We run a group of hospital and regional laboratories, and our own technicians repair the machines at our expense. We need a benchtop clinical chemistry analyzer that doses samples and reagents, incubates them and reads their absorbance without attendance.

1. Volume and price: 1,000 machines a year, at a purchase price of 8,000 euros or less.
2. Bench space: 950 mm wide by 750 mm deep; 700 mm high closed and 1,100 mm open. At most 50 kg without liquids, so that two people can place it.
3. Pace: at least 120 tests an hour, and 100 reactions before vessels are changed.
4. Loading, from the front: at least 20 samples in 13 mm tubes up to 100 mm long or 13 mm paediatric cups, together with 25 of our reagent bottles (44 x 21 mm, 100 mm tall).
5. Dosing: samples of 3 to 40 µL in steps of 0.2 µL or finer; reagents up to 400 µL.
6. Reactions: 200 to 700 µL at 37 °C, read at the eight wavelengths of our test kits, from 340 to 670 nm.
7. Liquids: 2 L each of water and waste on board.
8. Supply: 100 to 240 V, at most 200 W; safety to IEC 61010-1. It is run from a laboratory PC by USB or RS-232.
9. Faults: if power fails, nothing may stay dipped in a patient's tube. A stroke into a tube that meets an obstacle must be noticed. Spills must run out under the machine, away from the electronics.
10. Cover: opened with one hand at 20 N or less, and it stays open by itself.
11. Care: staff change the light source and reaction vessels and clean the washing point without tools. Our technicians must reach every electronics board in the rear with ordinary hand tools.

**Design reasoning**

**One needle for everything**

A pace of 120 tests an hour leaves 30 s for each. The question is whether one needle can fetch reagent, fetch sample, dose both and rinse in that time. A second arm for reagents would add three motors, their guides and another pump, and the price aim speaks against that.

I plan 400 mm/s in X and Y and 300 mm/s in Z. Five traverses of 0.8 s, eight strokes of 0.4 s, 6 s of drawing, dosing and rinsing at the pump, and a few seconds of warming come to less than 20 s. I set the cycle at 24 s, or 150 an hour, and keep one needle.

**An arm that leaves the front open**

A bridge on front and rear rails would be stiff, but its front rail would stand where staff load racks. I hang the arm from behind a wall instead, and it reaches forward through a slot.

The needle must travel 268 mm from the leftmost tube to the wash station, and 227 mm from the front bottle to an adjustment pin at the rear. The axes give 292 and 238 mm. At the right end of X, 2 mm remain between motor block and support.

Two 12 mm rods carry the head. It weighs about 1.05 kg with the needle slide, and stands 329 mm out at worst. Taken as independent cantilevers, the rods sag 10.3 N x 329³ / (3 x 205,000 x 2,036) = 0.3 mm more there. Rods of 10 mm would double that.

**X: a guide that is also the rack**

The carriage runs on two 20 mm rods between 12 mm aluminium supports. The rods lie 94 mm apart fore and aft, because the head pulls the rear one upward with 10.3 x 359 / 94 = 39 N. A belt would need a return pulley and a tensioner at the far support. I cut teeth into the rear rod instead, so that one C45 piece guides and drives. Bronze bushings, grooved over the teeth, bear on its ground flanks.

The moving parts weigh about 5 kg, so 4 m/s² asks 20 N. A size 23 motor on a 20-tooth, module 1 pinion gives 35 N.

**Y and Z: light drives, and a needle that rises by itself**

A size 17 motor drives Y by a 6 mm toothed belt. It gives 18 N, where 1.05 kg at 8 m/s² needs 8.4 N.

The Z motor stays off the head. It turns a 4 mm square shaft along which the brass Z pinion slides. A brake would only hold the needle in a tube when power fails, so a spiral spring lifts it. With the needle up it gives 72 N mm, against 31 for the weight and about 20 for friction. At the bottom it gives 107, so the motor must press with (107 - 31 + 20) / 9 = 10.7 N, of 19 N available. A rubber buffer takes the unpowered rise. A disc with 20 slots shows a blocked stroke within 56.5 / 20 = 2.8 mm.

**Measuring 3 µL and warming 400**

An 8 mm ceramic piston on a 1 mm lead moves 2.5 µm a half step: 50.3 mm² x 0.0025 = 0.126 µL. The 25 mm stroke holds 1.26 mL. A coil spring keeps the nut on one flank of the thread, so reversal loses almost nothing. At 3 bar the piston needs 15 N, the spring 29 and the seal about 8, which makes 52 of the drive's 300 N.

The liquid stays in a heated stainless pipe behind the needle. Its 2 mm bore holds 150 mm x 3.14 = 471 µL between the ports. Two 6 W foils warm 400 µL by 17 K in 0.4 x 4.18 x 17 / 12 = 2.4 s at best.

**One ring of wells, read in place**

Separate cuvettes would need a gripper. A moulded acrylic rotor holds 120 wells and turns them past a fixed beam. Each well has a 6 mm light path and widens above the beam, so it holds about 830 µL to the brim, while 160 µL already cover the beam's hole.

A size 17 motor drives the rotor through a 12:1 belt; a full step moves a well 0.24 mm. The rotor dips into an aluminium channel held at 37 °C by four Peltier cells. A bimetal cut-out in series opens them at 50 °C, whatever the controller does.

The filter drum has nine places, eight of them with filters. An air gap parts the lamp's block from the heated channel.

**Casings, base and lid**

A 5 mm steel base carries supports, pump, rotor and tray, so the upper casing carries little more than the bottles, and the lower one only passes the weight to the feet through bosses and ribs. At 1,000 a year I mould both casings in flame-retardant PP. Thermoformed shells would need their posts and bosses bonded on. The wall's front panel is flat, so it is cut from ABS sheet and saves a tool. Brackets and boxes are laser-cut and bent; carriages and supports are milled.

The lid is moulded in acrylic and weighs about 6.6 kg with its arms. Two 300 N gas springs, compressed to about 380 N, act at 20 mm when it is shut, which makes 15 N m against its 18. The hand lifts the other 3 N m at 0.555 m with about 5 N, or more if it lifts fast, as the springs are damped. Open, they give 18 N m against 6.

Under an open lid, a hand could meet the moving, soiled needle, and a controller that hangs wouldn't stop it. So the lid itself cuts the power of the arm's motors. Magnets on its hinge pass a double Hall switch, which lets go when the rim has risen about 15 mm. Each half holds a relay on the processor board, and the X, Y and Z drivers get their 24 V through both contacts in series, so that one fault can't keep the arm alive. The controller only reads the contacts, and starts no run if one of them stayed shut when the lid was last opened. Without power the spring lifts the needle up to its buffer, where its tip is 10 mm inside the casing. With X and Y both at full speed, the arm runs on with (5 + 1.05) x 0.4² / 2 = 0.5 J at most. Once the lid is shut, it moves again only at a command from the PC, and homes first.

**Bought parts, cables and drains**

Motors, ball bushings, valve, waste pump, fans, lamp, filters and the 150 W supply are stock items, which suits an owner who repairs. The arm's flat ribbon rolls on the electronics box's roof at a radius of about 48 mm. One hose carries the needle's tube and wires.

Rack tray, bottles' recess, heating channel and the wash station's overflow each drain through the floor. Without an outlet, a leak would stand round the bottles, so a spout moulded in the recess's floor leads down between them.

Drops that fall through the hole over the adjustment pin would land on the base. The pin therefore has a cup round its tip, and a foam ring seals it to the deck. The cup holds 3.14 x (6² - 2²) x 8 = 804 mm³, or 0.8 mL, and is dried with a swab. What runs over stays on the deck, which is level there; the wash station's opening is the nearest, 10 mm away. The box's roof shuts the mains wiring off from the arm's slot.

**Building and opening it**

Rotor unit, photometer, pump, tray and wash station go on the base first. The gantry comes on as one unit, then the electronics box, the casings, the boards and the lid. The boards in the box come out through the rear hatch. Under the rotor cover, a thumb screw frees the lamp and a 40 mm hand screw the rotor. The wash cup lifts out by a fingertip.

**Check against the brief**

1. Price: not costed, so open until moulds and parts are priced. The single needle, the toothed guide rod, the cut front panel and stock drives serve it.
2. Space and mass: met, at about 840 x 670 mm, 615 mm closed and 980 mm open, and 45 kg, against 950 x 750, 700 and 1,100 mm, and 50 kg.
3. Pace: 150 an hour planned, to be tested. Vessels: met, with 120 wells for 100 reactions.
4. Loading: met, with 24 samples and 30 reagents for 20 and 25. A 100 mm tube passes only 4 mm under the needle's casing.
5. Dosing: step and volume met by calculation, at 0.126 µL against 0.2, and 471 against 400; accuracy at 3 µL to be tested.
6. Reactions: volumes and filter places met, with 160 to 830 µL for 200 to 700, and eight filters; temperature and absorbance to be tested.
7. Liquids: water met, with 2.3 L a bottle to the brim against 2. Waste isn't shown, as there is no slack: its level probe, 90 mm long, warns at about 2.0 L, and must be shortened.
8. Supply: met, at 150 / 0.87 = 172 W of 200; USB and RS-232 are fitted. The lid cuts off the arm's motors; IEC 61010-1 as a whole is to be tested, this cut-off included.
9. Faults: needle lift and stroke sensing are met by calculation, but without the hose's pull, which must be measured before release. Drainage isn't met yet: there are four outlets through the floor, and a sealed cup under the hole over the adjustment pin. The rotor's recess has no outlet: a spill past its cover can run down round the channel to the base, where the rotor board stands. It needs a drain, and a raised rim round the opening over the channel.
10. Lid: staying open is met by calculation, with 18 N m against 6. The hand's force is about 5 N at the start of a slow lift, to be tested over the whole swing.
11. Care: met without tools, by the lamp's thumb screw, the rotor's hand screw and the loose wash cup. The processor, power and communications boards come out at the rear with hex key and screwdriver; the arm, pump and rotor boards need only ordinary hand tools too, but the lid and the upper casing must come off first.

Some weak spots stay open. X and Y have no encoders, so lost steps show only at the next homing, and the needle may meanwhile serve a wrong tube or well. Both axes need encoders, or a check at their home sensors before each result is given. The controller must keep the head out of corners where it would meet a bottle, the deck or the shut lid.

design.py (build123d, millimetres) builds the pieces and their assembly, and ends with product, the parts list, where each made piece names the folder of its shop programs. Its other words: bodies: what moves as one, the first standing still; joins: how the copies of a body hold; joints: a tree, each at 0 in the pose drawn; stops: copies that meet at the end of a range; loops: pins that close a linkage; couples: gears, screws, belts and cables; springs: their two ends; cables: drawn only; order: each copy with the way it comes from, and how far; show: about six seconds of the product at work; beside: lies by the product; yearly: how many are made in a year; spec: the ratings, loads, sizes and flows of such a product; drives: what moves each axis; tools: tool points with their payload. Part 1 of 6:

FILE: design.py
"""Benchtop clinical chemistry analyzer: a Cartesian needle arm, under a domed lid."""
import math
from functools import cache
from typing import NamedTuple

from build123d import *


X, Y, Z = Vector(1, 0, 0), Vector(0, 1, 0), Vector(0, 0, 1)
CUT, KEEP = Mode.SUBTRACT, Mode.INTERSECT

# ---- Casings
WALL, TUB_WALL, RECESS_WALL = 3.5, 3, 3  # the last is thinner than the deck, so that the step in it does not sink
FOOT_H = 21
SEAM = [(0, -329, 62), (80, -327, 66), (160, -316, 82), (233, -300, 106), (292, -286, 131), (325, -268, 149), (346, -237, 164), (365, -184, 180), (381, -115, 192),
        (392, -35, 202), (396, 45, 205), (391, 108, 203), (380, 152, 201), (360, 195, 199), (326, 256, 198), (272, 300, 197), (130, 306, 196), (0, 308, 196)]  # control points, front to rear
SOLE = [(0, -277), (75, -276), (150, -269), (225, -257), (280, -246), (297, -243), (302, -224), (309, -192), (318, -158),
        (326, -126), (334, -98), (338, -86), (335, -68), (318, 50), (278, 180), (232, 272), (120, 284), (0, 284)]  # the lower casing's underside
STATIONS = 2 * len(SEAM) - 2
SEAM_Z, SEAM_GAP, TUB_BELLY = 200, 0.6, 7
LIP, LIP_PLAY = (2.1, 0.7, 6), 0.4  # the upper casing's lip inside the seam: its root, its tip and its greatest depth
HOOD = [((1, 1, 1), (-329, -10, 308), 0, 200), ((0.3, 1, 0.93), (-326, -22, 298), 0, 353), ((0.3, 0.99, 0.93), (54, 98, 279), 0.5, 257),
        ((0.3, 0.98, 0.92), (56, 121, 207), 1, 505), ((0, 0, 0), (182, 182, 182), 1, 505)]  # control rings: width and y at front, middle and rear; how level; z
CROWN = (0, 182, 504.2)
BACK_Y, BACK_LEAN, TUB_LEAN = 294, 4.5, 9  # the flat rear faces
WALL_Y, WALL_LEAN = 48, 0.1  # the wall behind the deck, at the seam's height
BAY_HALF, BAY_FLAT, BAY_CURVE = 363, 252, 150
BAY_RIM, DECK_BLEND, RIM_BLEND = (7, 3), 3, 2  # the flat along the bay's edge, outside and inside; the deck's rounded edges, and the rims of deck and rotor recess
DECK = [(-350, 120), (-280, 150), (-172, 189), (-60, 204), (100, 206)]  # y, z
LEDGE_Z, LEDGE_X, LEDGE_SLOPE = 150, 158, 20
WELL_X, WELL_FRONT, WELL_Z = (-163, 52), -264, 58
APRON = [(-380, -258, 180, -254, 188, -250, 196), (-335, -272, 158, -266, 166, -260, 176), (-295, -282, 139, -274, 148, -267, 158), (-250, -296, 119, -279, 130, -266, 150), (-205, -306, 101, -272, 113, -254, 153),
         (-160, -314, 88, -255, 96, -222, 160), (-110, -322, 77, -232, 84, -180, 155), (-55, -327, 69, -225, 80, -160, 150), (0, -328, 67, -225, 79, -165, 152), (50, -327, 69, -232, 82, -205, 158),
         (100, -323, 76, -260, 88, -243, 153), (150, -316, 86, -283, 98, -271, 145), (200, -307, 100, -291, 111, -283, 142), (250, -296, 119, -285, 129, -277, 146), (295, -282, 139, -274, 148, -267, 158),
         (335, -272, 158, -266, 166, -260, 176), (380, -258, 180, -254, 188, -250, 196)]  # x, then y and z of the lip, the knee and the crest
TOWER = [(205, 278, 120), (430, 268, 172), (487, 253, 186)]  # z, half width, front
TOWER_GAP, SADDLE_Z, TOWER_SCREW_Y = 166, 450, 255
HINGE_SLOT = (172, 248, 448)  # front, rear, floor
BOTTLE_X, BOTTLE_Y, BOTTLE_Z = -257, (-180, -72), 72
BOTTLE_POSTS, POST_WEB = [(BOTTLE_X, y) for y in BOTTLE_Y], 22  # each bottle stands over a post that is screwed to the base
BOTTLE_DRAIN = (BOTTLE_X, sum(BOTTLE_Y) / 2)  # the recess's spout, midway between the bottles
ROTOR_AT, RECESS_Z = (200, -143), 131
RECESS, RECESS_SHIFT = (127, 136), 8  # half axes of the cover's seat, and how far its middle lies behind the rotor's
DECK_SCREW, DECK_SEAT_Z = (316, -248), 158
LAMP_AT, LAMP_Z, LAMP_HOLE = (288, -254), 154, 6.5
WASH_AT, PROBE_AT = (122, -1), (99, 13)
SLOT_HALF, SLOT_Z, SLOT_CORNER, SLOT_CROWN = 196, 282, 371, 406
GROMMET_Z, GROMMET_END, GROMMET_H = 316, 238, 28
PANEL_T = 3
PANEL_SIDES = [[(-199, 372), (-226, 359), (-250, 325), (-243, 298), (-205, 262), (-172, 226), (-162.5, 196), (-161, 140)],
               [(199, 372), (226, 359), (251, 322), (239, 289), (190, 255), (138, 227), (84, 192), (57, 163), (50, 140)]]  # x, z
WALL_OPENING = [(-148, 50), (48.5, 50), (46.5, 205), (150, 255), (170, 300), (-170, 300), (-146, 215)]
PANEL_SCREWS = [(-215, 349), (215, 349), (-154, 193), (58, 193)]  # x, z
HATCH_HALF, HATCH_Z = 224, (102, 396)  # the opening under the rear cover, through which every board in the box comes out

# ---- Lid, as it lies when shut
LID_WALL, LID_FRAME = 4.8, 1  # the window's wall, and the step up to the frame round it
LID_PULL = 25  # the mould opens this far forward of upright
LID = [(-90, 448, -342, 448, 0.106, 3.1, 1.2), (306, 392, -275, 438, 0.066, 3.33, 1.55), (431, 384, -182, 436, 0.057, 3.04, 0.3), (595, 227, -174, 428, -0.026, 2.63, 0),
       (595, 0, -16, -16, -0.026, 2.63, 0)]  # control rings: height, half width, front, rear, taper, fullness, and how much fuller the front is
LID_RIM = [(0, -337, 70), (60, -337, 70), (120, -336, 72), (179, -334, 82), (235, -327, 102), (287, -307, 123), (329, -272, 146), (359, -222, 163), (378, -167, 174),
           (391, -109, 181), (401, -50, 189), (409, 9, 197), (416, 68, 206), (410, 150, 215), (330, 260, 219), (180, 330, 219), (0, 350, 219)]  # the right half, front to rear; the rear edge cuts it short
LID_RIM_R = 1.5  # the hand lifts the lid by its rim, so both its edges are rounded
LID_NOTCH = [(62, 0), (14, 62), (-12, 62), (-28, 0)]
STOP_AT, STOP = (-206, 179.1), [(2.5, 330, 345, 1), (15, 326, 369, 1.2), (63, 325, 369, 2)]  # y, z on the deck; height, from x, to x, half thickness
STOP_PAD = (337.5, 14, 7, 8)  # the rubber on each stop's end: x, length, width, height
LID_WINDOW = [(0, -356, 178), (28, -355, 170), (58, -350, 140), (115, -342, 120), (180, -333, 126), (245, -314, 149), (305, -275, 179), (350, -224, 199), (374, -160, 225), (383, -77, 280),
              (376, -8, 343), (361, 36, 396), (336, 70, 448), (305, 76, 492), (270, 44, 531), (227, -12, 560), (177, -75, 572), (100, -125, 574), (0, -140, 574)]
PIVOT, LID_OPEN, HINGE_X = (218, 440), 73, 208
LID_TAIL = 46  # the rear edge, above the pivot when the lid is open
BAND_TOP, BAND_R, BAND_T, BAND_LEAN = 590, 520, 4, 17
BAND = [(0, -96), (70, -86), (130, -54), (180, 4), (207, 60), (213, 100), (190, 121), (165, 108), (158, 70), (140, 26), (98, -20), (50, -45), (0, -52)]  # x, y
BAND_SCREWS = [(35, -72), (112, -42), (165, 26)]  # x, y
LID_BOSS_D, LID_BOSSES = 16, {"Short": (7.75, 13.5, -98), "Middle": (16.05, 11, -90), "Long": (22.5, 4, -17)}  # length, mitre and the way it falls

# ---- Arm, where it stands
ARM_X, HEAD_Y = -42, -71
X_RANGE, Y_RANGE, Z_RANGE = (-137, 155), (-164, 74), (-110, 0)  # the controller keeps out of the corners, where the casing would meet a bottle, the deck or the shut lid
ARM_Z, ROD_PITCH = 324, 52
HEAD_X = ARM_X + 19
HEAD_WALL = 2.5
HEAD_SEAM, HEAD_SLANT, HEAD_BEAD = 331, 27, (0.8, 2.5)  # the bead along the seam and round the notches: how far it stands out, and its width
HEAD_TOP = [(57, 47, HEAD_SEAM, 1), (55, 45.5, 420, 0.3), (44, 38, 488, 0), (27, 24, 508, 0), (0, 0, 508, 0)]  # control rings: half width, half depth, z, share of the slant
HEAD_BOTTOM = [(57, 47, HEAD_SEAM, 1), (55, 45.5, 265, 0.3), (40, 33, 190, 0), (30, 26, 156, 0), (29, 25, 156, 0), (0, 0, 156, 0)]
FIN_X, FIN_HALF, FIN_Z = 49, 11, 501
HOSE_D, HOSE_Z, HOSE_X = 9, 487, 222
LUG_AT, LUG_TURN = (50.3, -21), 32
NOSE_Y = -281
NOSE_OUTLINE = [(25, -48), (58, -42), (77, -28), (81, -4), (74, 20), (42, 38), (8, 50), (-14, 46), (-24, 22), (-27, -12), (-28, -34), (-29, -50), (-10, -49)]  # control points x, z
NOSE, NOSE_TIP = [(1, 0), (0.98, -32), (0.9, -56), (0.45, -62), (0, -62)], (24, -6)  # control rings: size, y
NOSE_SCREWS = [(24, 30), (22, -36)]
END_PLATE_Y, END_PLATE_T = -285, 3
SHAFT_X, NEEDLE_AT = 38, (14, 11)

# ---- Bottles and racks
BOTTLE = [(0, 52, 43, 2.6), (50, 78, 58, 2.8), (135, 86, 60, 2.8), (180, 40, 38, 2.1), (240, 35, 35, 2), (270, 35, 35, 2)]  # control rings: z, half width, half depth, fullness; it holds 2.3 L
BOTTLE_H, BOTTLE_WALL, BEAD_R, BEAD = 311, 2.6, 46, 13.5
NECK_D, NECK_PITCH, THREAD_H, THREAD_W, THREAD_Z = 60, 4.23, 1.2, 2.2, 10  # neck finish SPI 63-485
CAP_H, CAP_LIFT, CAP_RIBS, CAP_PORT, CAP_PROBE, WASTE_TURN = 18, 2.85, 72, -7, 12, 65
BEAD_Z, PROBES = BOTTLE_H - CAP_H - BEAD - 1, {"Water": 280, "Waste": 90}
CAP_HOLE = 8.3  # for the coupling's M8 x 1 or the grommet
STUD_SEAT = (6, 3)  # a blind pocket for the marker, blown into the wall
TRAY_Z = 48
RACK_W, RACK_L, RACK_H, RACK_WALL = 51, 254, 74, 2
RACK_X, RACK_PITCH, RACK_Y = -134.5, 52.5, -233
RACK_STOP_X, RACK_STOPS = 14, (0.4, RACK_L + 0.3)  # the stops at the two ends of each rack
RACK_STOP = [(-1, 0, 9, 0.9), (3, 0.05, 8, 0.8), (8, 3, 5.5, 0.7)]  # height, face, back, half thickness; the upper part leads the rack in
BEAK = [(-40, 25.4, 31), (-8, 25, 29), (-1.5, 24.5, 17), (-0.2, 23.5, 6)]  # control rings: z from the top, half width, reach
REAGENT_Y, REAGENT_PITCH, REAGENT_H, REAGENT_NECK = 19, 23, 86, 10
SAMPLE_X, SAMPLE_Y, SAMPLE_PITCH = 11, 29, 19
SAMPLE_NOTCH = [(4, 6, 1.4), (7.6, 13.2, 1.5), (RACK_H + 0.5, 14.4, 2.8)]  # the seat in the web for a 13 mm tube, up to 100 tall: height, width, thickness
SAMPLE_WEB = [(0.5, 0.5), (RACK_H - RACK_WALL + 0.5, 1.15)]  # from wall to wall under each pair of holes: height and half thickness

# ---- Chassis
BASE_Z, BASE_T = 33, 5
BASE = [(0, -262), (250, -244), (288, -215), (311, -135), (313, -70), (290, 60), (222, 242), (0, 250)]  # the right half
BASE_WINDOWS = [(-58, -110, 130, 190), (0, 190, 240, 50)]  # x, y, width, depth
FEET, FOOT_D = [(s * x, y) for x, y in ((215, -200), (170, 200)) for s in (1, -1)], 50
RIBS_X, RIBS_Y, RIB_STAGGER = (-270, -190, -95, 0, 80, 200), (-150, -35, 40, 125), 12  # on the lower casing's floor
SUPPORT_T = 12
SUPPORT = [(104, BASE_Z), (104, 280), (116, 288), (150, 296), (157, 311), (166, 316), (177, 316), (190, 366), (198, 396), (202, 408), (232, 424), (244, 424)]  # its front edge: y, z
HORN, EAR_Z, HEEL = (244, 264), (205, 385), [(262, 180), (236, BASE_Z)]
X_ROD_D, RACK_ROD, GUIDE_ROD, TIE_BAR = 20, (218, 0), (124, -56), (185, -62)  # y, and z from the arm's height
ROD_FLAT = 1  # at each end of the rack rod; the set screws on these keep its teeth square to the pinion
TRAY, TRAY_RIM, TRAY_WALL = (-168, 57, -269, 40), 57.5, 3  # x0, x1, y0, y1
TRAY_FEET, TRAY_DRAIN = [(x, y) for x in (-145, 30) for y in (-235, 15)], (-56, -110)
WASH_D, WASH_EARS, PIN_TOP = 30, 21, 145.5
PIN_CUP, PIN_SEAL = (12, 8), (15, 20, 4)  # the cup round the pin's tip, as wide as the deck's hole over it, and its depth; its foam ring as sold, which the deck squeezes to 3
WASH_Z, WASH_SEAL = (93, 143.5, 145.5), (27, 32, 4)  # the station's floor, shoulder and top; its foam ring as sold, which the deck squeezes to 3
WASH_DRAIN, FUNNEL_Z = (-6, 0, 72), 82  # the end of the waste pump's spigot, and the foot of its funnel
OVERFLOW_X, WEIR_Z, OVERFLOW_TUBE = 6, 95, (6.5, 9.5, 68)  # the tube ends level with the lower casing's underside
CUP_D, CUP_WALL, CUP_Z = (20.2, 21), 1.5, (91, 98.5, 128, 141)  # the cup that lifts out through the deck: the end of its spout, its underside, the top of its well, its rim
BOX_Y, BOX_DEPTH, BOX_Z, BOX_T = 200, 48, (100, 270), 1.5
BOX_ROOF_Y = 287  # the roof runs back to the rear cover, and shuts the mains wiring off from the arm and its slot
RIBBON_Y, RIBBON_SLOT, CABLE_CLAMP = 258, (42, 6), (16, 26, 5)  # the arm's ribbon; x and width of its slot in the roof; a clamp's length, width and height
SUPPLY_AT, SUPPLY = (-106, 156), (159, 97, 38)  # x, z; sizes of a 150 W enclosed unit with power factor correction
REAR_HALF, REAR_H, REAR_T, REAR_FLAP = 236, (-6, 208), 1.5, (102, 14)  # in the rear face's plane; the length and bend of its lower part
INLET_AT, SWITCH_AT, FANS_AT = (178, 30), (140, 45), [(70, 32), (0, 32)]  # all under the box's roof
CASE_FAN = (60, 15, 50, 4.3)  # a stock fan: frame, depth, the square of its holes, and their diameter
EARTH_AT, TAG_T = [(135, 16), (-178, 250)], 0.8  # on the rear cover and on the box
VALVE_AT, WASTE_PUMP_AT = (140, 205), (172, 85)  # y, z on the left support
CLIP_AT, CLIP_REACH = (123, 240), 11  # the hose's clip on the right support

# ---- Hinges, in the plane of a support
LINK_T = 3
CHEEK, CHEEK_BOLTS = [(204, 384), (246, 384), (246, 420), (204, 420)], [(213, 393), (236, 408)]
HUB_R, PIVOT_D, EYE_R, EYE_D = 13, 8, 8, 6
PIVOT_BUSH, LINK_PIN = (12, 15), (17, 28)  # the bush and its collar; the dowel that clocks the two links
LINK_ARM, LINK_BOLTS = (8, 26, 92), [(17, 60), (17, 84)]  # front, rear, top; from the pivot, with the lid open
LINK_EYE, SUPPORT_EYE = (-27, 18), (166, 306)  # the springs lift 18 N m against 6 with the lid open, and 15 against 18 with it shut
BLADE, BLADE_NECK = [(109, 488), (76, 516), (64, 534), (64, 560), (119, 560), (119, 534), (134, 510)], (50, 80)
PAD_L, PAD_SCREWS = 44, [(182, 76), (182, 104)]  # x, y
GAS_TUBE, GAS_ROD = (15, 18, 94), (6, 12, 85)  # diameter, and from where to where it runs from its eye
# Two magnets with opposite poles pass the lid's Hall switch, which lets go where their field reverses: when the rim has risen about 15 mm. It is set by turning it on its screw.
MAGNET_R, MAGNET_TURN, MAGNET_PITCH, MAGNET_L = 23, 118, 5.2, 6  # from the pivot, with the lid open
LID_SENSOR_R, LID_SENSOR_TURN = 10.5, MAGNET_TURN + LID_OPEN - 1.5

# ---- X carriage, about the middle between the Y rods
CARRIAGE_T, CARRIAGE_Y, CARRIAGE_TOP = 27, (94, 242), 48
CARRIAGE = [(94, -62), (108, -78), (140, -78), (150, -66), (150, -46), (242, -46), (242, 48), (94, 48)]  # y, z
BLOCK = (87, 192, -48, 20)  # the X motor's block: right end, front, bottom, top
BLOCK_PIN = (222, -40)  # y, z; the block is centred by the bushing that stands out of the carriage, and clocked by this dowel
MODULE, X_TEETH, Z_TEETH, BACKLASH = 1, 20, 18, 0.1
X_PINION = (44, -(X_ROD_D + X_TEETH * MODULE) / 2 + MODULE)  # x, z
Y_ROD_D, Y_ROD_SEAT = 12, 138
Y_MOTOR_Y, IDLER_Y, PLATE_T = 126, -304, 3
BELT_PITCH, BELT_W, BELT_T, Y_TEETH = 2, 6, 0.63, 30  # GT2: the back is 0.63 thick, and the teeth stand 0.75 on it
GT2, GT2_PLAY = (0.75, 0.555, 1, 0.4, 0.15), 0.03  # the belt's tooth: height, tip radius, flank radius, that flank's centre from the middle, root radius; a pulley's groove is this much larger
Z_PLATE = (62, 8, -44, 45)  # right end, thickness, bottom, top
SQUARE, SQUARE_Y, SQUARE_SEAT = 4, (78, -309), 5.7  # its corners centre in a round seat
COUPLING_Y, ENCODER_R, ENCODER_SLOTS = (66, 92), 20, 20
X_SENSOR, Y_SENSOR = (-6, 222), (82, -5)  # x, y; and y, z
COVER = (-4, 70, 100, 190)  # over the junction board: x0, x1, y0, y1
COVER_TONGUE, COVER_WINDOW = (30, RIBBON_Y + 14), (9, 15)  # left and rear edge of the tongue that carries the ribbon; the window for the Y motor's plug
END_PLATE = [(-18, -12), (-8, -12), (-8, -34), (10, -41), (29, -41), (60, -24), (62, 0), (52, 17), (29, 35), (-8, 35), (-8, 12), (-18, 12)]  # x, z
Y_BUFFER, Y_STOP = (19, -2), (19, 28, 44)  # x, z, and the rear stop's length
RETURN_SPRING, SPRING_EARS = (36, 12), [(16, -16), (-16, 16)]  # diameter, depth

# ---- Y carriage and needle, about the same line at the casing's middle
SLIDE_X, SLIDE_Y, SLIDE_H = (-17, 55), (-26, -6), 41
SLIDE_STEP, BUSHING_Z = (10, -31), (-28, 40.9)  # x from which the underside is raised for the buffer, and z; the floor of the bushings' bore, and the upper one's end
RETAINER, RETAINER_SCREWS, SPACER_BORE = (35, 18, 1.5), (33, 42), 11  # length, width, thickness; x
Z_GUIDE_AT, Z_GUIDE_D = (20, -16), 8
Z_BUFFER, Z_OVERRUN, GUIDE_WASHER = (9, 15, 5), 2, (4.3, 15, 1)  # without power the spring throws the needle up with 0.47 J at most, which the buffer takes in 2.3 mm at about 410 N
GUIDE_END = SLIDE_STEP[1] - Z_BUFFER[2] - Z_OVERRUN
Z_RACK_X, Z_RACK_Y, Z_RACK_Z = (20, 30), (-5, 3), (-34, 155)
PINION_GROOVE, PINION_ROOM = (9.6, 1.1), 9  # for a circlip DIN 471 10, which leaves 1.9 over the square's corners; the radius that its eyes sweep
BELT_CLAMP, BELT_SLIT = (-7.5, 5.3, 18, -13, 5), (0.7, 1.2)  # x0, x1, rear, z0, z1; the slit for the belt's back, and the grooves for its teeth
CLAMP_Z, CLAMP_REAR, CLAMP_SCREW_X = (37, 117), 18, 23.5
PIPE_D, PIPE_Z, NEEDLE_D, NEEDLE_L = 10, (-46, 136), 1.2, 110
NEEDLE_BORE, NEEDLE_TAPER = 0.5, (0.7, 10)  # the tip's diameter and the taper's length; a dose leaves it as a jet of 4.5 m/s, for 0.9 bar, and is drawn at a third of that speed, for 0.25
LUG_T, LUG_SEAT, LUG_SCREW_Z = 3, 4.5, 14
LUG_HOLES = [(-31.25, 2), (-31.5, 31)]  # x, z from the casing's middle
FLAG, TOP_T, HEATER_L = (40, 30, 8), 3, 68  # from its hole to the blade, the blade's length, width
PAD_HOLE, CLAMP_SLIT, TIE_X = 3.8, 1, 54
PROBE_CLIP_Z, FITTING_HEX, NEEDLE_HOLE = 129, 8, 14  # a box spanner reaches the fitting through the casing's hole

# ---- Dosing pump, about its axis
PUMP_AT, PUMP_STROKE, PISTON_D, PUMP_LEAD = (-246, 84), 25, 8, 1
PUMP_D, PUMP_BOLT_R, PUMP_COLUMNS = 40, 16, [(x, y) for x in (-14, 14) for y in (-34, 34)]
PUMP_Z = (83, 96, 190, 218, 250)  # flange, body, chamber, its shoulder, its top
NUT_D, NUT_Z, SCREW_TOP, PISTON_L, PISTON_SEAT, KEY_Z = 16, (112, 158), 147, 48, 6, 129
OVERRUN, GLAND = 1, (13.3, 3)  # free at each end of the stroke; the seal's seat, which squeezes an O-ring of 2 to 1.65
SPIGOT = (23.97, 2)  # at each end of the body: one centres it in the thrust bearing's seat, the other centres the chamber
PISTON_SPRING, PISTON_SPRING_Z = (1.2, 15, 12, 74), (135, NUT_Z[1] + PUMP_STROKE + OVERRUN)  # wire, diameter, coils, free length: 14 to 29 N, against about 8 of seal friction and suction

OPTICS_TURN, LIGHT_Z, BEAM_D = -12, 97, 5
CHANNEL_R, CHANNEL_Z, CHANNEL_FLAT = 106, (83, 89, 111, 121), 101.5  # underside, floor, inner wall, outer wall
GROOVE, CAVITY_R = (84.5, 99.5), 77
GROOVE_FOOT, GROOVE_STEP = (87, 97), (99, 2)  # the groove follows the ring of wells with 0.8 of air a side: its lower radii; the height and size of the chamfer above them
WELLS, WELL_R, WELL, ROTOR_Z = 120, 92, (6, 3.6), (90, 116, 118)  # light path and width; bottom, web, top
WELL_MOUTH, WELL_STEP = 11, (100, 103)  # above the light each well widens, to hold 0.8 mL
SPOKES, HUB_D, KEY_R = 8, 40, 68  # the key stands far out, so that its play and the spigot's move a well by 0.4 at most
KNOB_SHANK = 13  # the rotor's screw is stainless, and has 10 mm of thread in the aluminium hub
CARRIER_T, CARRIER_R, HUB_FLANGE, HUB_SCREW_Z, ROTOR_FLAT = 2, 73, 4, 96, 3.2  # the last is the shaft's flats from its axis
COLUMNS, COOLER_AT, THERMISTOR_AT = [15, 115, 250], 60, (0, -70)
CHANNEL_DRAIN, NIPPLE = (0, -WELL_R), (6, 9, 4)  # in the groove's floor, opposite the beam; its nipple's thread, and the width and height of the hexagon
DRAIN_TUBE = (5, 8, CHANNEL_Z[0] - NIPPLE[2] - FOOT_H)  # black, to keep light out; it ends level with the lower casing's underside
CHANNEL_PORT, PORT_SLOT = (-36, 24), (9, 26, 2.6)  # width, length and corner of the slot that passes an 8-way XH plug of 22.4 x 5.75
CUT_OUT_AT, CUT_OUT = (62, 0), (16, 11, 24, 0.6)  # the thermal cut-out: diameter, height, the pitch of its ears and their thickness
COOLER_H, COOLER_HOLES, DUCT_D, DUCT_WALL = 33.6, 32, 36, 1.5  # each fan draws outside air through a duct
SINK_BASE, SINK_H = 7.6, 23.6  # how far the sink's base and its fins reach from the channel
DISC_SPRING = (3.2, 8, 0.5, 0.6)  # bore, outside, thickness, fitted height; pressed 0.1, each gives 240 N, and two put 0.8 MPa on a Peltier cell
ROTOR_TEETH, DRIVE_TEETH, ROTOR_MOTOR_X, ROTOR_BELT_Z = 180, 15, -112, 42.2  # 12 to 1
PULLEY_HUB, PULLEY_SCREW_Z, BELT_WINDOW = (20, 45, 51), 47.5, (100, 26)  # diameter, top of its knurl, its shoulder; the base's openings under the two pulleys
HOUSING_Z, HOUSING_BOLT_R, ROTOR_MOTOR_Z = (52, 78, 86), 22, 49
DRUM_Y, DRUM_D, FILTERS, FILTER_D, SEAT_DEPTH = 132, 36, 9, 8, 4.6
FILTER_NOTCH = (3.5, 5, 2.4)  # on either side of a filter, for the tweezers that lift it by its lip: diameter, distance, depth
FILTER_PORT, FILTER_COVER = (17, 126), (20, 10)  # diameter and y: it lies forward of the drum's axis, clear of the recess's wall; the cover's diameter and height
LIGHT_BODY, LIGHT_FRONT = (24, 160, 63, 125), 104  # half width, rear, bottom, top; an air gap keeps the lamp's heat from the channel
LIGHT_COLUMNS, DRUM_MOTOR_X = [(16, 120), (16, 144), (-16, 132)], 44
BULB_AT, BULB_Z, HOLDER_D, HOLDER_PROUD = (-36, 120), 109, 19, 0.2  # the lamp hangs from its socket at this height
TAB_AT, TAB_W, TAB_T = (-19, 112), 8, 1.5
LAMP_KEY, KEY_SLOT = (2, 11.5, 120), (2.2, 2.5)  # a pin's diameter, reach and height; the width and depth of its slot
LAMP_HOUSING, LAMP_POCKET = (-48, 108, 156, 75, 121), (32, 10)  # left, front, rear, bottom, top; diameter, depth
MIRROR, MIRROR_STRIP, MIRROR_SCREWS = (10, 8, 1), 7, (1.75, 9.5)  # the strip and its screws lie this far behind the drum's axis
LENS, LENS_Y, APERTURE = (6, 2, 6.9), 112, 4.5  # diameter, thickness, radius; 58 from the filament, it draws the light into a beam under 2 wide in the well
LIGHT_SEAL = (7, 14, 3.5)  # as sold; it bridges the air gap
COVER_SENSOR_AT = (14.5, 122)
ROTOR_COVER_AT = (300, 480)  # it lies on the bench while a rotor is changed

# ---- Standard faces and fits
NEMA17, NEMA23 = (42.3, 31, 22, 5), (56.4, 47.14, 38.1, 6.35)  # frame, hole square, pilot, shaft
LM20, LM12, LM8 = (20, 32, 42), (12, 21, 30), (8, 15, 24)  # ball bushings: bore, outside, length
PLAIN20, RELIEF = (20, 28, 30), (14, 10.6)  # a plain bushing; width and reach of the groove that clears the rack's teeth
BEARINGS = {"6800": (10, 12.9, 19, 5), "608": (8, 12.5, 22, 7), "6901": (12, 15.8, 24, 6), "6805": (25, 28.8, 37, 7)}  # bore, inner ring, outside, width
PITCH = {3: 0.5, 4: 0.7, 5: 0.8, 6: 1}
CLEARANCE = {2.9: 3.4, 3: 3.4, 4: 4.5, 5: 5.5, 6: 6.6}
HEADS = {"ISO4762": {3: (5.5, 3), 4: (7, 4), 5: (8.5, 5), 6: (10, 6)}, "ISO7380": {3: (5.7, 1.65), 4: (7.6, 2.2), 5: (9.5, 2.75)},
         "ISO10642": {3: (6.72, 1.86)}, "ISO7045": {3: (5.6, 2.4)}, "TAPPING": {2.9: (5.5, 2.4)}}
NUTS = {4: (7, 3.2), 5: (8, 4.7), 8: (13, 4)}  # across the flats, height
PORT = (12, 14, 16, 1.2)  # M6 flat-bottom port: the fitting's thread, the tap's depth, the floor, and the room for the needle's O-ring of 1.5
TUBE_D, FERRULE = 1.6, [(4.4, 0), (4.4, 1), (3.6, 1), (2, 4)]  # 1/16 inch PTFE tube, and its ferrule: diameter, height above the port's floor
LEAD_IN, STANDOFF = 0.5, (4.2, 8)
SLIP, PRESS, PIN_PRESS, N7 = 0.02, 0.03, 0.02, 0.015  # play of a sliding fit; interference of a bush, of a small pin, and of a ball bearing's seat
K6 = 0.01  # interference of the Z pinion's journal in its bearings, at the upper limit of 10 k6
BOARD_T = 1.6


# ---- Features
def block(x0, x1, y0, y1, z0, z1, mode=Mode.ADD):
    add(Solid.make_box(x1 - x0, y1 - y0, z1 - z0, Plane((x0, y0, z0))), mode=mode)


def cylinder(d, at, way, length):
    return Solid.make_cylinder(d / 2, length, Plane(Vector(at), z_dir=way))


def cone(d0, d1, at, way, length):
    return Solid.make_cone(d0 / 2, d1 / 2, length, Plane(Vector(at), z_dir=way))


def peg(d, at, way, length):
    add(cylinder(d, at, way, length))


def drill(d, places, way, depth):
    add([cylinder(d, at, way, depth) for at in places], mode=CUT)


def point(d, at, way):
    """What a drill's tip leaves."""
    return cone(d, 0, at, way, d / 2 / tan(59))


def lead_in(d, places, way):
    add([cone(d + 2 * LEAD_IN, d, at, way, LEAD_IN) for at in places], mode=CUT)


def bore(d, places, way, depth):
    drill(d, places, way, depth)
    lead_in(d, places, way)


def spun(*profile, mode=Mode.ADD):
    """A profile of (diameter, z), revolved about z."""
    with BuildSketch(Plane.XZ) as section:
        Polygon(*((d / 2, z) for d, z in profile), align=None)
    revolve(section.sketch, Axis.Z, mode=mode)


def steps(z, *lengths, ends=(LEAD_IN, LEAD_IN), mode=Mode.ADD):
    """Diameters about z from this height on, each with the height at which it ends; both ends are chamfered, a bore's outward."""
    way, (first, _), (last, top) = 2 if mode == CUT else -2, lengths[0], lengths[-1]
    profile = [p for (d, high), low in zip(lengths, [z, *(h for _, h in lengths)]) for p in ((d, low), (d, high))]
    profile[:1] = [(first + way * ends[0], z), (first, z + ends[0])] if ends[0] else profile[:1]
    profile[-1:] = [(last, top - ends[1]), (last + way * ends[1], top)] if ends[1] else profile[-1:]
    spun((0, z), *profile, (0, top), mode=mode)


def folded(line, t, radius):
    """The section of a sheet that is bent along this middle line."""
    line = [Vector(p) for p in line]
    ways = [(b - a).normalized() for a, b in zip(line, line[1:])]
    pairs = list(zip([ways[0], *ways], [*ways, ways[-1]]))
    sides = [[p + Z.cross(a + b) * (s * t / 2 / (1 + a.dot(b))) for p, (a, b) in zip(line, pairs)] for s in (1, -1)]
    with BuildSketch() as section:
        Polygon(*(tuple(p)[:2] for p in sides[1] + sides[0][::-1]), align=None)
        for s, side in zip((1, -1), sides):
            for corner, (a, b) in zip(side[1:-1], pairs[1:-1]):
                fillet(section.vertices().sort_by_distance(corner)[0], radius + t * (s * a.cross(b).Z < 0))
    return section.sketch


def gear_outline(teeth):
    """Involute teeth of 20 degrees; one stands on the x axis."""
    pitch = teeth * MODULE / 2
    base, root, tip = pitch * cos(20), pitch - 1.25 * MODULE, pitch + MODULE
    roll = lambda r: math.degrees(math.sqrt((r / base) ** 2 - 1) - math.acos(base / r))
    half = lambda r: math.degrees((math.pi * MODULE / 2 - BACKLASH) / 2 / pitch) + roll(pitch) - roll(max(r, base))
    flank, edges = [base + (tip - base) * k / 4 for k in range(5)], []
    for k in range(teeth):
        a = 360 * k / teeth
        rise, fall = ([polar(r, a + s * half(r)) for r in flank] for s in (-1, 1))
        feet = [polar(root, a - half(root)), polar(root, a + half(root)), polar(root, a + 360 / teeth - half(root))]
        edges += [Edge.make_line(feet[0], rise[0]), Edge.make_spline(rise), Edge.make_three_point_arc(rise[-1], polar(tip, a), fall[-1]), Edge.make_spline(fall[::-1]),
                  Edge.make_line(fall[0], feet[1]), Edge.make_three_point_arc(feet[1], polar(root, a + 180 / teeth), feet[2])]
    return Face(Wire(edges))


def rack_gaps(middles):
    """Gaps along x about the pitch line y = 0; the teeth point to +y."""
    half = lambda y: math.pi * MODULE / 4 + y * tan(20)
    low, high = -1.25 * MODULE, 1.2 * MODULE
    return [Face(Wire.make_polygon([(x - half(low), low), (x + half(low), low), (x + half(high), high), (x - half(high), high)])) for x in middles]


def pulley_r(teeth):
    """The outside radius of a GT2 pulley."""
    return round(teeth * BELT_PITCH / math.tau - 0.25, 2)


def pulley_outline(teeth):
    """GT2 grooves: a round floor, flanks that open outward, and rounded lands."""
    r, (height, tip, flank, offset, root) = pulley_r(teeth), GT2
    floor, side = Vector(0, height - tip), Vector(-offset, 0)  # centres: along the rim, and down from it
    tip, flank = tip + GT2_PLAY, flank + GT2_PLAY
    land = side + (math.sqrt((flank + root) ** 2 - root**2), root)
    low, high = (math.degrees(math.atan2(v.Y, v.X)) for v in (floor - side, land - side))
    half = [land + polar(root, -90), land + polar(root, -135), side + polar(flank, high), side + polar(flank, (low + high) / 2), side + polar(flank, low)]
    groove, edges = [*(Vector(-p.X, p.Y) for p in half), floor + (0, tip), *half[::-1]], []
    for a in (360 * k / teeth for k in range(teeth)):
        points = [polar(r - p.Y, a + math.degrees(p.X / (r - p.Y))) for p in groove]
        points += [polar(r, a + 180 / teeth), points[0].rotate(Axis.Z, 360 / teeth)]
        edges += [Edge.make_three_point_arc(*points[k:k + 3]) for k in range(0, len(points) - 1, 2)]
    return Face(Wire(edges))


def belt_outline(a, b):
    """A belt round two pulleys (x, teeth) on the x axis."""
    def hull(grow):
        (xa, ra), (xb, rb) = ((x, pulley_r(teeth) + grow) for x, teeth in (a, b))
        turn = math.degrees(math.acos((ra - rb) / (xb - xa)))
        p, q = ([Vector(x, 0) + polar(r, s * turn) for s in (1, -1)] for x, r in ((xa, ra), (xb, rb)))
        return Wire([Edge.make_three_point_arc(p[0], (xa - ra, 0), p[1]), Edge.make_line(p[1], q[1]), Edge.make_three_point_arc(q[1], (xb + rb, 0), q[0]), Edge.make_line(q[0], p[0])])
    return Face(hull(BELT_T), [hull(0)])


def square(side):
    return [(a * side / 2, b * side / 2) for a, b in ((1, 1), (-1, 1), (-1, -1), (1, -1))]


def facing(origin, z, x=None):
    return Location(Plane(Vector(origin), z_dir=z) if x is None else Plane(Vector(origin), x, z))


def sin(a):
    return math.sin(math.radians(a))


def cos(a):
    return math.cos(math.radians(a))


def tan(a):
    return math.tan(math.radians(a))


def polar(r, a, z=0):
    return Vector(r * cos(a), r * sin(a), z)


# ---- Sculpted surfaces
def blend(rows, t):
    """The point at t of the Bezier curve on these control rows."""
    n = len(rows) - 1
    weights = [math.comb(n, k) * t**k * (1 - t) ** (n - k) for k in range(n + 1)]
    return [sum(w * v for w, v in zip(weights, column)) for column in zip(*rows)]


def round_about(half, u):
    """The point at u (0 to 1) of the closed spline on these control points and their mirror images."""
    points = [*half, *((-x, y, z) for x, y, z in half[-2:0:-1])]
    k, t = divmod(u % 1 * len(points), 1)
    weights = [(1 - t) ** 3, 3 * t**3 - 6 * t * t + 4, -3 * t**3 + 3 * t * t + 3 * t + 1, t**3]
    return sum((Vector(points[(int(k) + i - 1) % len(points)]) * (w / 6) for i, w in enumerate(weights)), Vector())


def loop(points):
    return Wire([Edge.make_spline(points, periodic=True, parameters=list(range(len(points) + 1)))])


def sunk(surface, u, t, depth):
    """The point that lies this deep under a surface that runs anticlockwise with u and upward with t."""
    at = surface(u, t)
    return at - (surface(u + 1e-4, t) - at).cross(surface(u, t + 1e-4) - at).normalized() * depth


def closed(start, *walls, end):
    """A solid from walls, each lofted through its rings, and shut at either end by a cone to that point, or flat if there is none."""
    faces = [f for rings in walls for f in Shell.make_loft(rings, ruled=len(rings) == 2).faces()]
    for tip, rim in ((start, walls[0][0]), (end, walls[-1][-1])):
        faces += [Face(rim)] if tip is None else Shell.make_loft([Vertex(*tip), rim], ruled=True).faces()
    solid = Solid(Shell(faces))
    return solid if solid.volume > 0 else Solid(solid.wrapped.Complemented())


def seam_wall(u, t):
    return round_about(SEAM, u + 0.5) + Z * t


def seam_ring(out=0, up=0, z=None):
    """The casings' seam, moved outward and upward, or laid level at z."""
    points = [sunk(seam_wall, k / STATIONS, up, -out) for k in range(STATIONS)]
    return loop([p if z is None else Vector(p.X, p.Y, z) for p in points])


def rounded_pocket(rows):
    """A ruled loft through rounded rectangles (z, x0, x1, y0, y1, radius)."""
    rings = []
    for z, x0, x1, y0, y1, r in rows:
        face = Face.make_rect(x1 - x0, y1 - y0, Plane(((x0 + x1) / 2, (y0 + y1) / 2, z)))
        rings.append(face.fillet_2d(r, face.vertices()).outer_wire())
    return Solid.make_loft(rings, ruled=True)


def oval(z, x, y, a, b, n=2.0, count=24):
    """A level ring of half axes a and b; n is its fullness, 2 for an ellipse."""
    turns = [90 + 360 * k / count for k in range(count)]
    reach = [(abs(cos(t)) ** n + abs(sin(t)) ** n) ** (-1 / n) for t in turns]
    return loop([Vector(x + a * r * cos(t), y + b * r * sin(t), z) for t, r in zip(turns, reach)])


def beyond(plane, size=1400):
    """All that lies on the side to which a plane's normal points."""
    return Solid.make_box(size, size, size, Plane(plane.from_local_coords((-size / 2, -size / 2, 0)), plane.x_dir, plane.z_dir))


WALL_PLANE = Plane((0, WALL_Y, SEAM_Z), X, Vector(0, -1, WALL_LEAN))  # its normal points to the operator
BACK_PLANE = Plane((0, BACK_Y, SEAM_Z), -X, (0, cos(BACK_LEAN), sin(BACK_LEAN)))
TUB_PLANE = Plane((0, BACK_Y, SEAM_Z), -X, (0, cos(TUB_LEAN), -sin(TUB_LEAN)))


def on_wall(x, z):
    """Where a place of this height lies in the wall's own plane."""
    return x, (z - SEAM_Z) * math.hypot(1, WALL_LEAN)


# ---- Where the units stand
WORLD, BACK = Location(), Location(BACK_PLANE)
ARM, HEAD, CASING = Pos(ARM_X, 0, ARM_Z), Pos(ARM_X, HEAD_Y, ARM_Z), Pos(HEAD_X, HEAD_Y, HEAD_SEAM)
PUMP, ROTOR = Pos(*PUMP_AT, 0) * Rot(0, 0, 180), Pos(*ROTOR_AT, 0) * Rot(0, 0, OPTICS_TURN)
SIDES = [Pos(s * HINGE_X, 0, 0) for s in (-1, 1)]
OPEN = Pos(0, *PIVOT) * Rot(-LID_OPEN, 0, 0) * Pos(0, -PIVOT[0], -PIVOT[1])
SIDE, HALF = CARRIAGE_T / 2, SUPPORT_T / 2
X_MOTOR = facing((X_PINION[0], BLOCK[1], X_PINION[1]), Y, Z)
Y_MOTOR = facing((-SIDE - PLATE_T, Y_MOTOR_Y, 0), X, Z)
Z_MOTOR = facing((SHAFT_X, CARRIAGE_Y[0] + Z_PLATE[1], 0), -Y, X)
IDLER = facing((0, IDLER_Y, 0), X, Z)
ROTOR_MOTOR = facing((ROTOR_MOTOR_X, 0, ROTOR_MOTOR_Z), -Z, Y)
DRUM = facing((0, DRUM_Y, LIGHT_Z), X, Y)
DRUM_MOTOR = DRUM * Pos(0, 0, DRUM_MOTOR_X) * Rot(180, 0, 0)
PULLEYS = [ARM * Y_MOTOR * Pos(0, 0, SIDE + PLATE_T - 11), ROTOR * ROTOR_MOTOR * Pos(0, 0, ROTOR_MOTOR_Z - ROTOR_BELT_Z + 11) * Rot(180, 0, 0)]
LEAD_SCREW_TURN = Rot(0, 0, 90)
DRAIN = ROTOR * Pos(CHANNEL_DRAIN)
COOLERS = [Rot(0, 0, 90 * k) * Pos(COOLER_AT, COOLER_AT, CHANNEL_Z[0]) * Rot(0, 0, 45) for k in range(4)]  # turned so that their screws miss the rotor's groove
FAN_HOLES, SINK_HOLES = square(COOLER_HOLES)[::2], square(COOLER_HOLES)[1::2]  # one diagonal holds the fan, the other clamps the sink
LAMP_COOLER = facing((LAMP_HOUSING[0] + 3, DRUM_Y, LIGHT_Z), X, Z)
RACKS = [Pos(RACK_X + k * RACK_PITCH, RACK_Y, TRAY_Z) for k in range(4)]
CAPS = [Pos(BOTTLE_X, y, BOTTLE_Z + BOTTLE_H + CAP_LIFT) for y in BOTTLE_Y]
GAS_WAY = Vector(0, PIVOT[0] + LINK_EYE[0] - SUPPORT_EYE[0], PIVOT[1] + LINK_EYE[1] - SUPPORT_EYE[1])
EYES = [Vector(0, *SUPPORT_EYE), Vector(0, *SUPPORT_EYE) + GAS_WAY]
SENSORS = {"X": ARM * facing((*X_SENSOR, CARRIAGE_TOP), Z, Y), "Y": ARM * facing((-SIDE, *Y_SENSOR), X, -Y), "encoder": ARM * facing((SHAFT_X, CARRIAGE_Y[0], ENCODER_R + 9.5), -Y, -Z),
           "Z": HEAD * facing((CLAMP_SCREW_X, CLAMP_REAR + BOARD_T, CLAMP_Z[0]), Y, -X), "pump": PUMP * facing((NEMA23[0] / 2, 0, (PUMP_Z[0] + PUMP_Z[1]) / 2), X, Z),
           "rotor": ROTOR * facing((75.5, 0, BASE_Z), Z, -X), "drum": ROTOR * facing((LIGHT_BODY[0], DRUM_Y, LIGHT_Z - 26), X, Z)}

LID_MAGNETS = [tuple(polar(MAGNET_R, MAGNET_TURN) + polar(s * MAGNET_PITCH / 2, MAGNET_TURN + 90))[:2] for s in (-1, 1)]
LID_SENSOR_AT = tuple(Vector(PIVOT) + polar(LID_SENSOR_R, LID_SENSOR_TURN))[:2]
HALL_SWITCHES = [facing((HINGE_X + HALF + LINK_T, *LID_SENSOR_AT), X, (0, cos(LID_SENSOR_TURN), sin(LID_SENSOR_TURN))), ROTOR * facing((*COVER_SENSOR_AT, LIGHT_BODY[3]), Z, -Y)]
COVER_MAGNET = (Rot(0, 0, OPTICS_TURN) * Pos(COVER_SENSOR_AT) * Pos(0, -10)).position
BULB, POCKET_X = ROTOR * Pos(*BULB_AT, BULB_Z) * Rot(180, 0, 0), -LIGHT_BODY[0] - LAMP_POCKET[1]
TAB_WAY = Vector(BULB_AT) - Vector(TAB_AT)
TAB_RISE = HOLDER_PROUD / (TAB_W / 2 + TAB_WAY.length - HOLDER_D / 2)  # its heel stands on the lighting body, and its nose on the lamp's holder
LAMP_TAB = ROTOR * facing((*TAB_AT, LIGHT_BODY[3] + TAB_RISE * TAB_W / 2), Z - TAB_WAY.normalized() * TAB_RISE, TAB_WAY.normalized() + Z * TAB_RISE)
MIRROR_AT = facing((0, DRUM_Y, LIGHT_Z), (Vector(BULB_AT) - Y * DRUM_Y).normalized() - Y, Z)  # it turns the lamp's light toward the wells
FLAGS = [facing((HALF - HINGE_X, X_SENSOR[1] + 13, ARM_Z + CARRIAGE_TOP + 6 - FLAG[0]), X, Z), HEAD * facing((SLIDE_X[0] - 1, CLAMP_REAR + BOARD_T + 6 - FLAG[0], CLAMP_Z[0]), X, Y)]
VALVE, WASTE_PUMP = (facing((-HINGE_X - HALF, *p), -X, way) for p, way in ((VALVE_AT, Y), (WASTE_PUMP_AT, -Y)))
HOSE_CLIP = facing((HINGE_X + HALF, *CLIP_AT), X, Y)
RIBBON_CLAMPS = [ARM * facing((COVER_TONGUE[0] + 10, RIBBON_Y, CARRIAGE_TOP), -Z, -X), facing((RIBBON_SLOT[0] - 24, RIBBON_Y, BOX_Z[1]), Z, -X)]
MAINS_UNIT = facing((SUPPLY_AT[0], BOX_Y + BOX_T, SUPPLY_AT[1]), Y, -X)
EARTH_STUDS = [BACK * facing((*EARTH_AT[0], REAR_T), -Z, Y), facing((EARTH_AT[1][0], BOX_Y, EARTH_AT[1][1]), Y, Z)]
EARTH_TAGS = [stud * Pos(0, 0, REAR_T + z) * Rot(0, 0, turn) for stud in EARTH_STUDS for z, turn in ((0, 0), (TAG_T + NUTS[4][1], -90))]  # each under a nut of its own
HEAD_PARTING = Plane((0, 0, 0), z_dir=(sin(HEAD_SLANT), 0, cos(HEAD_SLANT)))
LUG_WAY, LUGS = Vector(cos(LUG_TURN), sin(LUG_TURN), 0), [Location(), Rot(0, 180, 0)]


def band_plane(x, y, lift=0):
    """On the lid band's outer face, with its normal toward the lid."""
    lean = math.copysign(min(math.degrees(math.asin(abs(x) / BAND_R)), BAND_LEAN), x)
    way = Vector(sin(lean), 0, cos(lean))
    along = Y.cross(way)
    return Plane(Vector(0, y, BAND_TOP - BAND_R) + way * (BAND_R + lift) + along * ((x - BAND_R * way.X) / along.X), along, way)


BAND_SEATS = [band_plane(s * x, y) for s in (1, -1) for x, y in BAND_SCREWS]


# ---- Boards: where each lies, its size, its holes and its plugs
class Board(NamedTuple):
    place: Location
    size: tuple
    holes: list
    plugs: dict


def corners(w, h):
    return [(a * w / 2, b * h / 2) for a, b in ((1, 1), (-1, 1), (-1, -1), (1, -1))]


BOARDS = {
    "Processor board": Board(facing((90, BOX_Y + STANDOFF[1], 185), Y, -X), (200, 140), [*corners(190, 130), (0, 0)],
                             {"power": (86, 36), "arm": (48, 58), "comms": (-12, 58), "needle": (-60, 58), "pump": (56, -58), "rotor": (-16, -58), "photometry": (-66, -58), "fans": (86, 8), "plate": (86, -14)}),
    "Power board": Board(facing((-88, BOX_Y + STANDOFF[1], 237), Y, -X), (110, 50), corners(100, 40), {"in": (46, 0), "out": (-46, 0)}),
    "Communications board": Board(BACK * Pos(-130, 32, REAR_T - STANDOFF[1] - BOARD_T), (120, 50), corners(110, 40), {"usb": (-42, 4), "main": (-8, 10), "auxiliary": (28, 10), "processor": (36, -16)}),
    "Arm board": Board(ARM * facing((42, 146, CARRIAGE_TOP + 1 - STANDOFF[1]), -Z, X), (48, 80), corners(38, 70),
                       {"ribbon": (4, -8), "x motor": (17, -16), "z motor": (17, 18), "y motor": (-17, 8), "x home": (-17, -18), "y home": (-6, 34), "encoder": (6, 34)}),
    "Pump board": Board(Pos(-140, 125, BASE_Z - BASE_T + STANDOFF[1]), (80, 50), corners(70, 40),
                        {"ribbon": (0, 16), "motor": (-22, -2), "home": (-20, -18), "valve": (-6, -18), "waste": (6, -18), "lid": (20, -18), "levels": (22, -2)}),
    "Rotor board": Board(Pos(140, 75, BASE_Z - BASE_T + STANDOFF[1]), (100, 64), corners(90, 54),
                         {"ribbon": (0, 24), "motor": (-34, 6), "drum": (34, 6), "peltier": (-30, -10), "fans": (-12, -10), "lamp": (10, -10), "light": (30, -10),
                          "home": (-28, -25), "drum home": (-10, -25), "cover": (8, -25), "thermistor": (26, -25)}),
    "Needle board": Board(HEAD * facing((CLAMP_SCREW_X, CLAMP_REAR, sum(CLAMP_Z) / 2), Y, Z), (CLAMP_Z[1] - CLAMP_Z[0] + 12, 15), [(s * (CLAMP_Z[1] - CLAMP_Z[0]) / 2, 0) for s in (-1, 1)],
                          {"hose": (26, 0), "heaters": (-28, 0), "home": (-17, 0)}),
    "Photometry board": Board(ROTOR * Pos(0, 50, CHANNEL_Z[1] + 3), (44, 46), [(-16, 6), (16, 6)], {"processor": (0, -17), "photodiode": (0, 20)}),
}

Y_PLUG = BOARDS["Arm board"].place * Pos(BOARDS["Arm board"].plugs["y motor"]) * Rot(180, 0, 0)  # its socket stands on the board's back


def board_holes(*names):
    return [BOARDS[name].place * Pos(x, y) for name in names for x, y in BOARDS[name].holes]


ON_STANDOFFS = {"Processor board": "frame", "Power board": "frame", "Pump board": "frame", "Rotor board": "frame", "Arm board": "arm"}
STANDOFFS = [p * Pos(0, 0, -STANDOFF[1]) for p in board_holes(*ON_STANDOFFS)] + [p * Pos(0, 0, BOARD_T + STANDOFF[1]) * Rot(180, 0, 0) for p in board_holes("Communications board")]


# ---- Screws
class Screws(NamedTuple):
    """Like screws: their size, the thickness that they clamp (a set screw: the wall that it passes), their body, and where each head bears."""
    size: str
    grip: float
    body: str
    seats: list


def row(frame, way, points):
    return [frame * facing(p, -Vector(way)) for p in points]


def on(frame, z, points):
    """Driven down into a unit's own plane."""
    return row(frame, -Z, [(x, y, z) for x, y in points])


def under(frame, z, points):
    return row(frame, Z, [(x, y, z) for x, y in points])


def radial(frame, z, r):
    """A set screw that bears on a shaft's flat."""
    return row(frame, -X, [(r, 0, z)])


def ring(r, count, start=0):
    return [tuple(polar(r, start + 360 * k / count))[:2] for k in range(count)]


UNDER_BASE = BASE_Z - BASE_T
COLUMN_FEET = [ROTOR * Pos(polar(CHANNEL_R - 3.3, a)) for a in COLUMNS] + [PUMP * Pos(p) for p in PUMP_COLUMNS]
LIGHT_FEET = [ROTOR * Pos(p) for p in LIGHT_COLUMNS]
NOSE_FACE = END_PLATE_Y - END_PLATE_T
PIPE_AT = HEAD * Pos(NEEDLE_AT)
NEEDLE_TIP = PIPE_AT.position + Z * (PIPE_Z[0] - 4 - NEEDLE_L)
SCREWS = {
    "Foot screw": Screws("ISO4762 M5x20", 15, "frame", under(WORLD, UNDER_BASE - 15, FEET[1:])),
    "Support screw": Screws("ISO7380 M5x16", BASE_T, "frame", [p for side in SIDES for p in under(side, UNDER_BASE, [(0, y) for y in (118, 170, 222)])]),
    "Tie screw": Screws("ISO4762 M6x25", SUPPORT_T, "frame", [facing((s * (HINGE_X + HALF), TIE_BAR[0], ARM_Z + TIE_BAR[1]), X * s) for s in (-1, 1)]),
    "X rod screw": Screws("ISO4026 M4x8", 10, "frame", [side * facing((0, y - X_ROD_D / 2 + flat, ARM_Z + z), -Y) for side in SIDES for (y, z), flat in ((GUIDE_ROD, 0), (RACK_ROD, ROD_FLAT))]),
    "Cheek screw": Screws("ISO4762 M5x25", SUPPORT_T + 2 * LINK_T, "frame", [facing((s * (HINGE_X - HALF - LINK_T), *p), -X * s) for s in (-1, 1) for p in CHEEK_BOLTS]),
    "Link screw": Screws("ISO7380 M4x16", 3 * LINK_T, "lid", [facing((s * (HINGE_X - 1.5 * LINK_T), PIVOT[0] + u, PIVOT[1] + v), -X * s) for s in (-1, 1) for u, v in LINK_BOLTS]),
    "Pad screw": Screws("ISO7380 M5x14", LINK_T + BAND_T, "lid", [OPEN * facing(p.origin, -p.z_dir) for p in (band_plane(s * x, y, -BAND_T - LINK_T) for s in (-1, 1) for x, y in PAD_SCREWS)]),
    "Band screw": Screws("ISO4762 M4x10", BAND_T, "lid", [OPEN * facing(p.origin - p.z_dir * BAND_T, -p.z_dir) for p in BAND_SEATS]),
    "Tower screw": Screws("ISO7380 M4x12", WALL, "frame", on(WORLD, TOWER[-1][0], [(s * HINGE_X, TOWER_SCREW_Y) for s in (-1, 1)])),
    "Deck screw": Screws("ISO7380 M4x10", 3, "frame", on(WORLD, DECK_SEAT_Z, [(s * DECK_SCREW[0], DECK_SCREW[1]) for s in (-1, 1)])),
    "Post screw": Screws("ISO7380 M4x20", BASE_Z - FOOT_H, "frame", under(WORLD, FOOT_H, BOTTLE_POSTS)),
    "Front casing screw": Screws("ISO7380 M4x8", PANEL_T, "frame", on(Location(WALL_PLANE), PANEL_T, [on_wall(*p) for p in PANEL_SCREWS])),
    "Rear cover screw": Screws("ISO7380 M4x10", REAR_T, "frame", on(BACK, REAR_T, [(s * HINGE_X, y) for s in (-1, 1) for y in (25, 165)])),
    "Fan screw": Screws("ISO7380 M4x25", REAR_T + CASE_FAN[1], "frame", on(BACK, REAR_T, [(x + a, y + b) for x, y in FANS_AT for a, b in square(CASE_FAN[2])])),
    "Tray screw": Screws("TAPPING 2.9x13", BASE_T, "frame", under(WORLD, UNDER_BASE, TRAY_FEET)),
    "Wash station screw": Screws("TAPPING 2.9x13", BASE_T, "frame", under(WORLD, UNDER_BASE, [(WASH_AT[0], WASH_AT[1] + s * WASH_EARS) for s in (-1, 1)])),
    "Column screw": Screws("ISO7380 M4x10", BASE_T, "frame", [p for foot in [*COLUMN_FEET, *LIGHT_FEET, Pos(PROBE_AT)] for p in under(foot, UNDER_BASE, [(0, 0)])]),
    "Box screw": Screws("ISO4762 M3x16", SUPPORT_T, "frame", [facing((s * (HINGE_X + HALF), BOX_Y + BOX_DEPTH / 2, z), X * s) for s in (-1, 1) for z in (BOX_Z[0] + 20, BOX_Z[1] - 20)]),
    "Mains unit screw": Screws("ISO7045 M3x5", BOX_T, "frame", under(MAINS_UNIT, -BOX_T, corners(120, 60))),
    "Board screw": Screws("ISO7045 M3x6", BOARD_T, "frame", [p * Pos(0, 0, BOARD_T) for p in board_holes(*list(ON_STANDOFFS)[:4])] + [p * Rot(180, 0, 0) for p in board_holes("Communications board")]),
    "Valve screw": Screws("ISO4762 M3x8", 2, "frame", on(VALVE, 2, [(-17, 0), (17, 0)])),
    "Waste pump screw": Screws("ISO4762 M4x10", 3, "frame", on(WASTE_PUMP, 3, [(0, -24), (0, 24)])),
    "Hose clip screw": Screws("ISO7380 M4x8", 2, "frame", [HOSE_CLIP * Pos(0, 0, 2)]),
    "X flag screw": Screws("ISO4762 M3x6", 1, "frame", [FLAGS[0] * Pos(0, 0, 1)]),
    "Sensor screw": Screws("ISO4762 M3x6", 2, "frame", [p * Pos(0, 0, 2) for p in (SENSORS["pump"], SENSORS["rotor"], SENSORS["drum"], *HALL_SWITCHES)]),
    "Block screw": Screws("ISO4762 M5x40", CARRIAGE_T, "arm", row(ARM, X, [(-SIDE, y, -36) for y in (212, 232)])),
    "X motor screw": Screws("ISO4762 M4x12", 5, "arm", under(ARM * X_MOTOR, -5, square(NEMA23[1]))),
    "X pinion screw": Screws("ISO4026 M3x5", 6, "x pinion", radial(ARM * X_MOTOR, 15, NEMA23[3] / 2 - 0.5)),
    "Y rod screw": Screws("ISO4026 M4x6", 7.5, "arm", row(ARM, X, [(-Y_ROD_D / 2, 116, s * ROD_PITCH / 2) for s in (-1, 1)])),
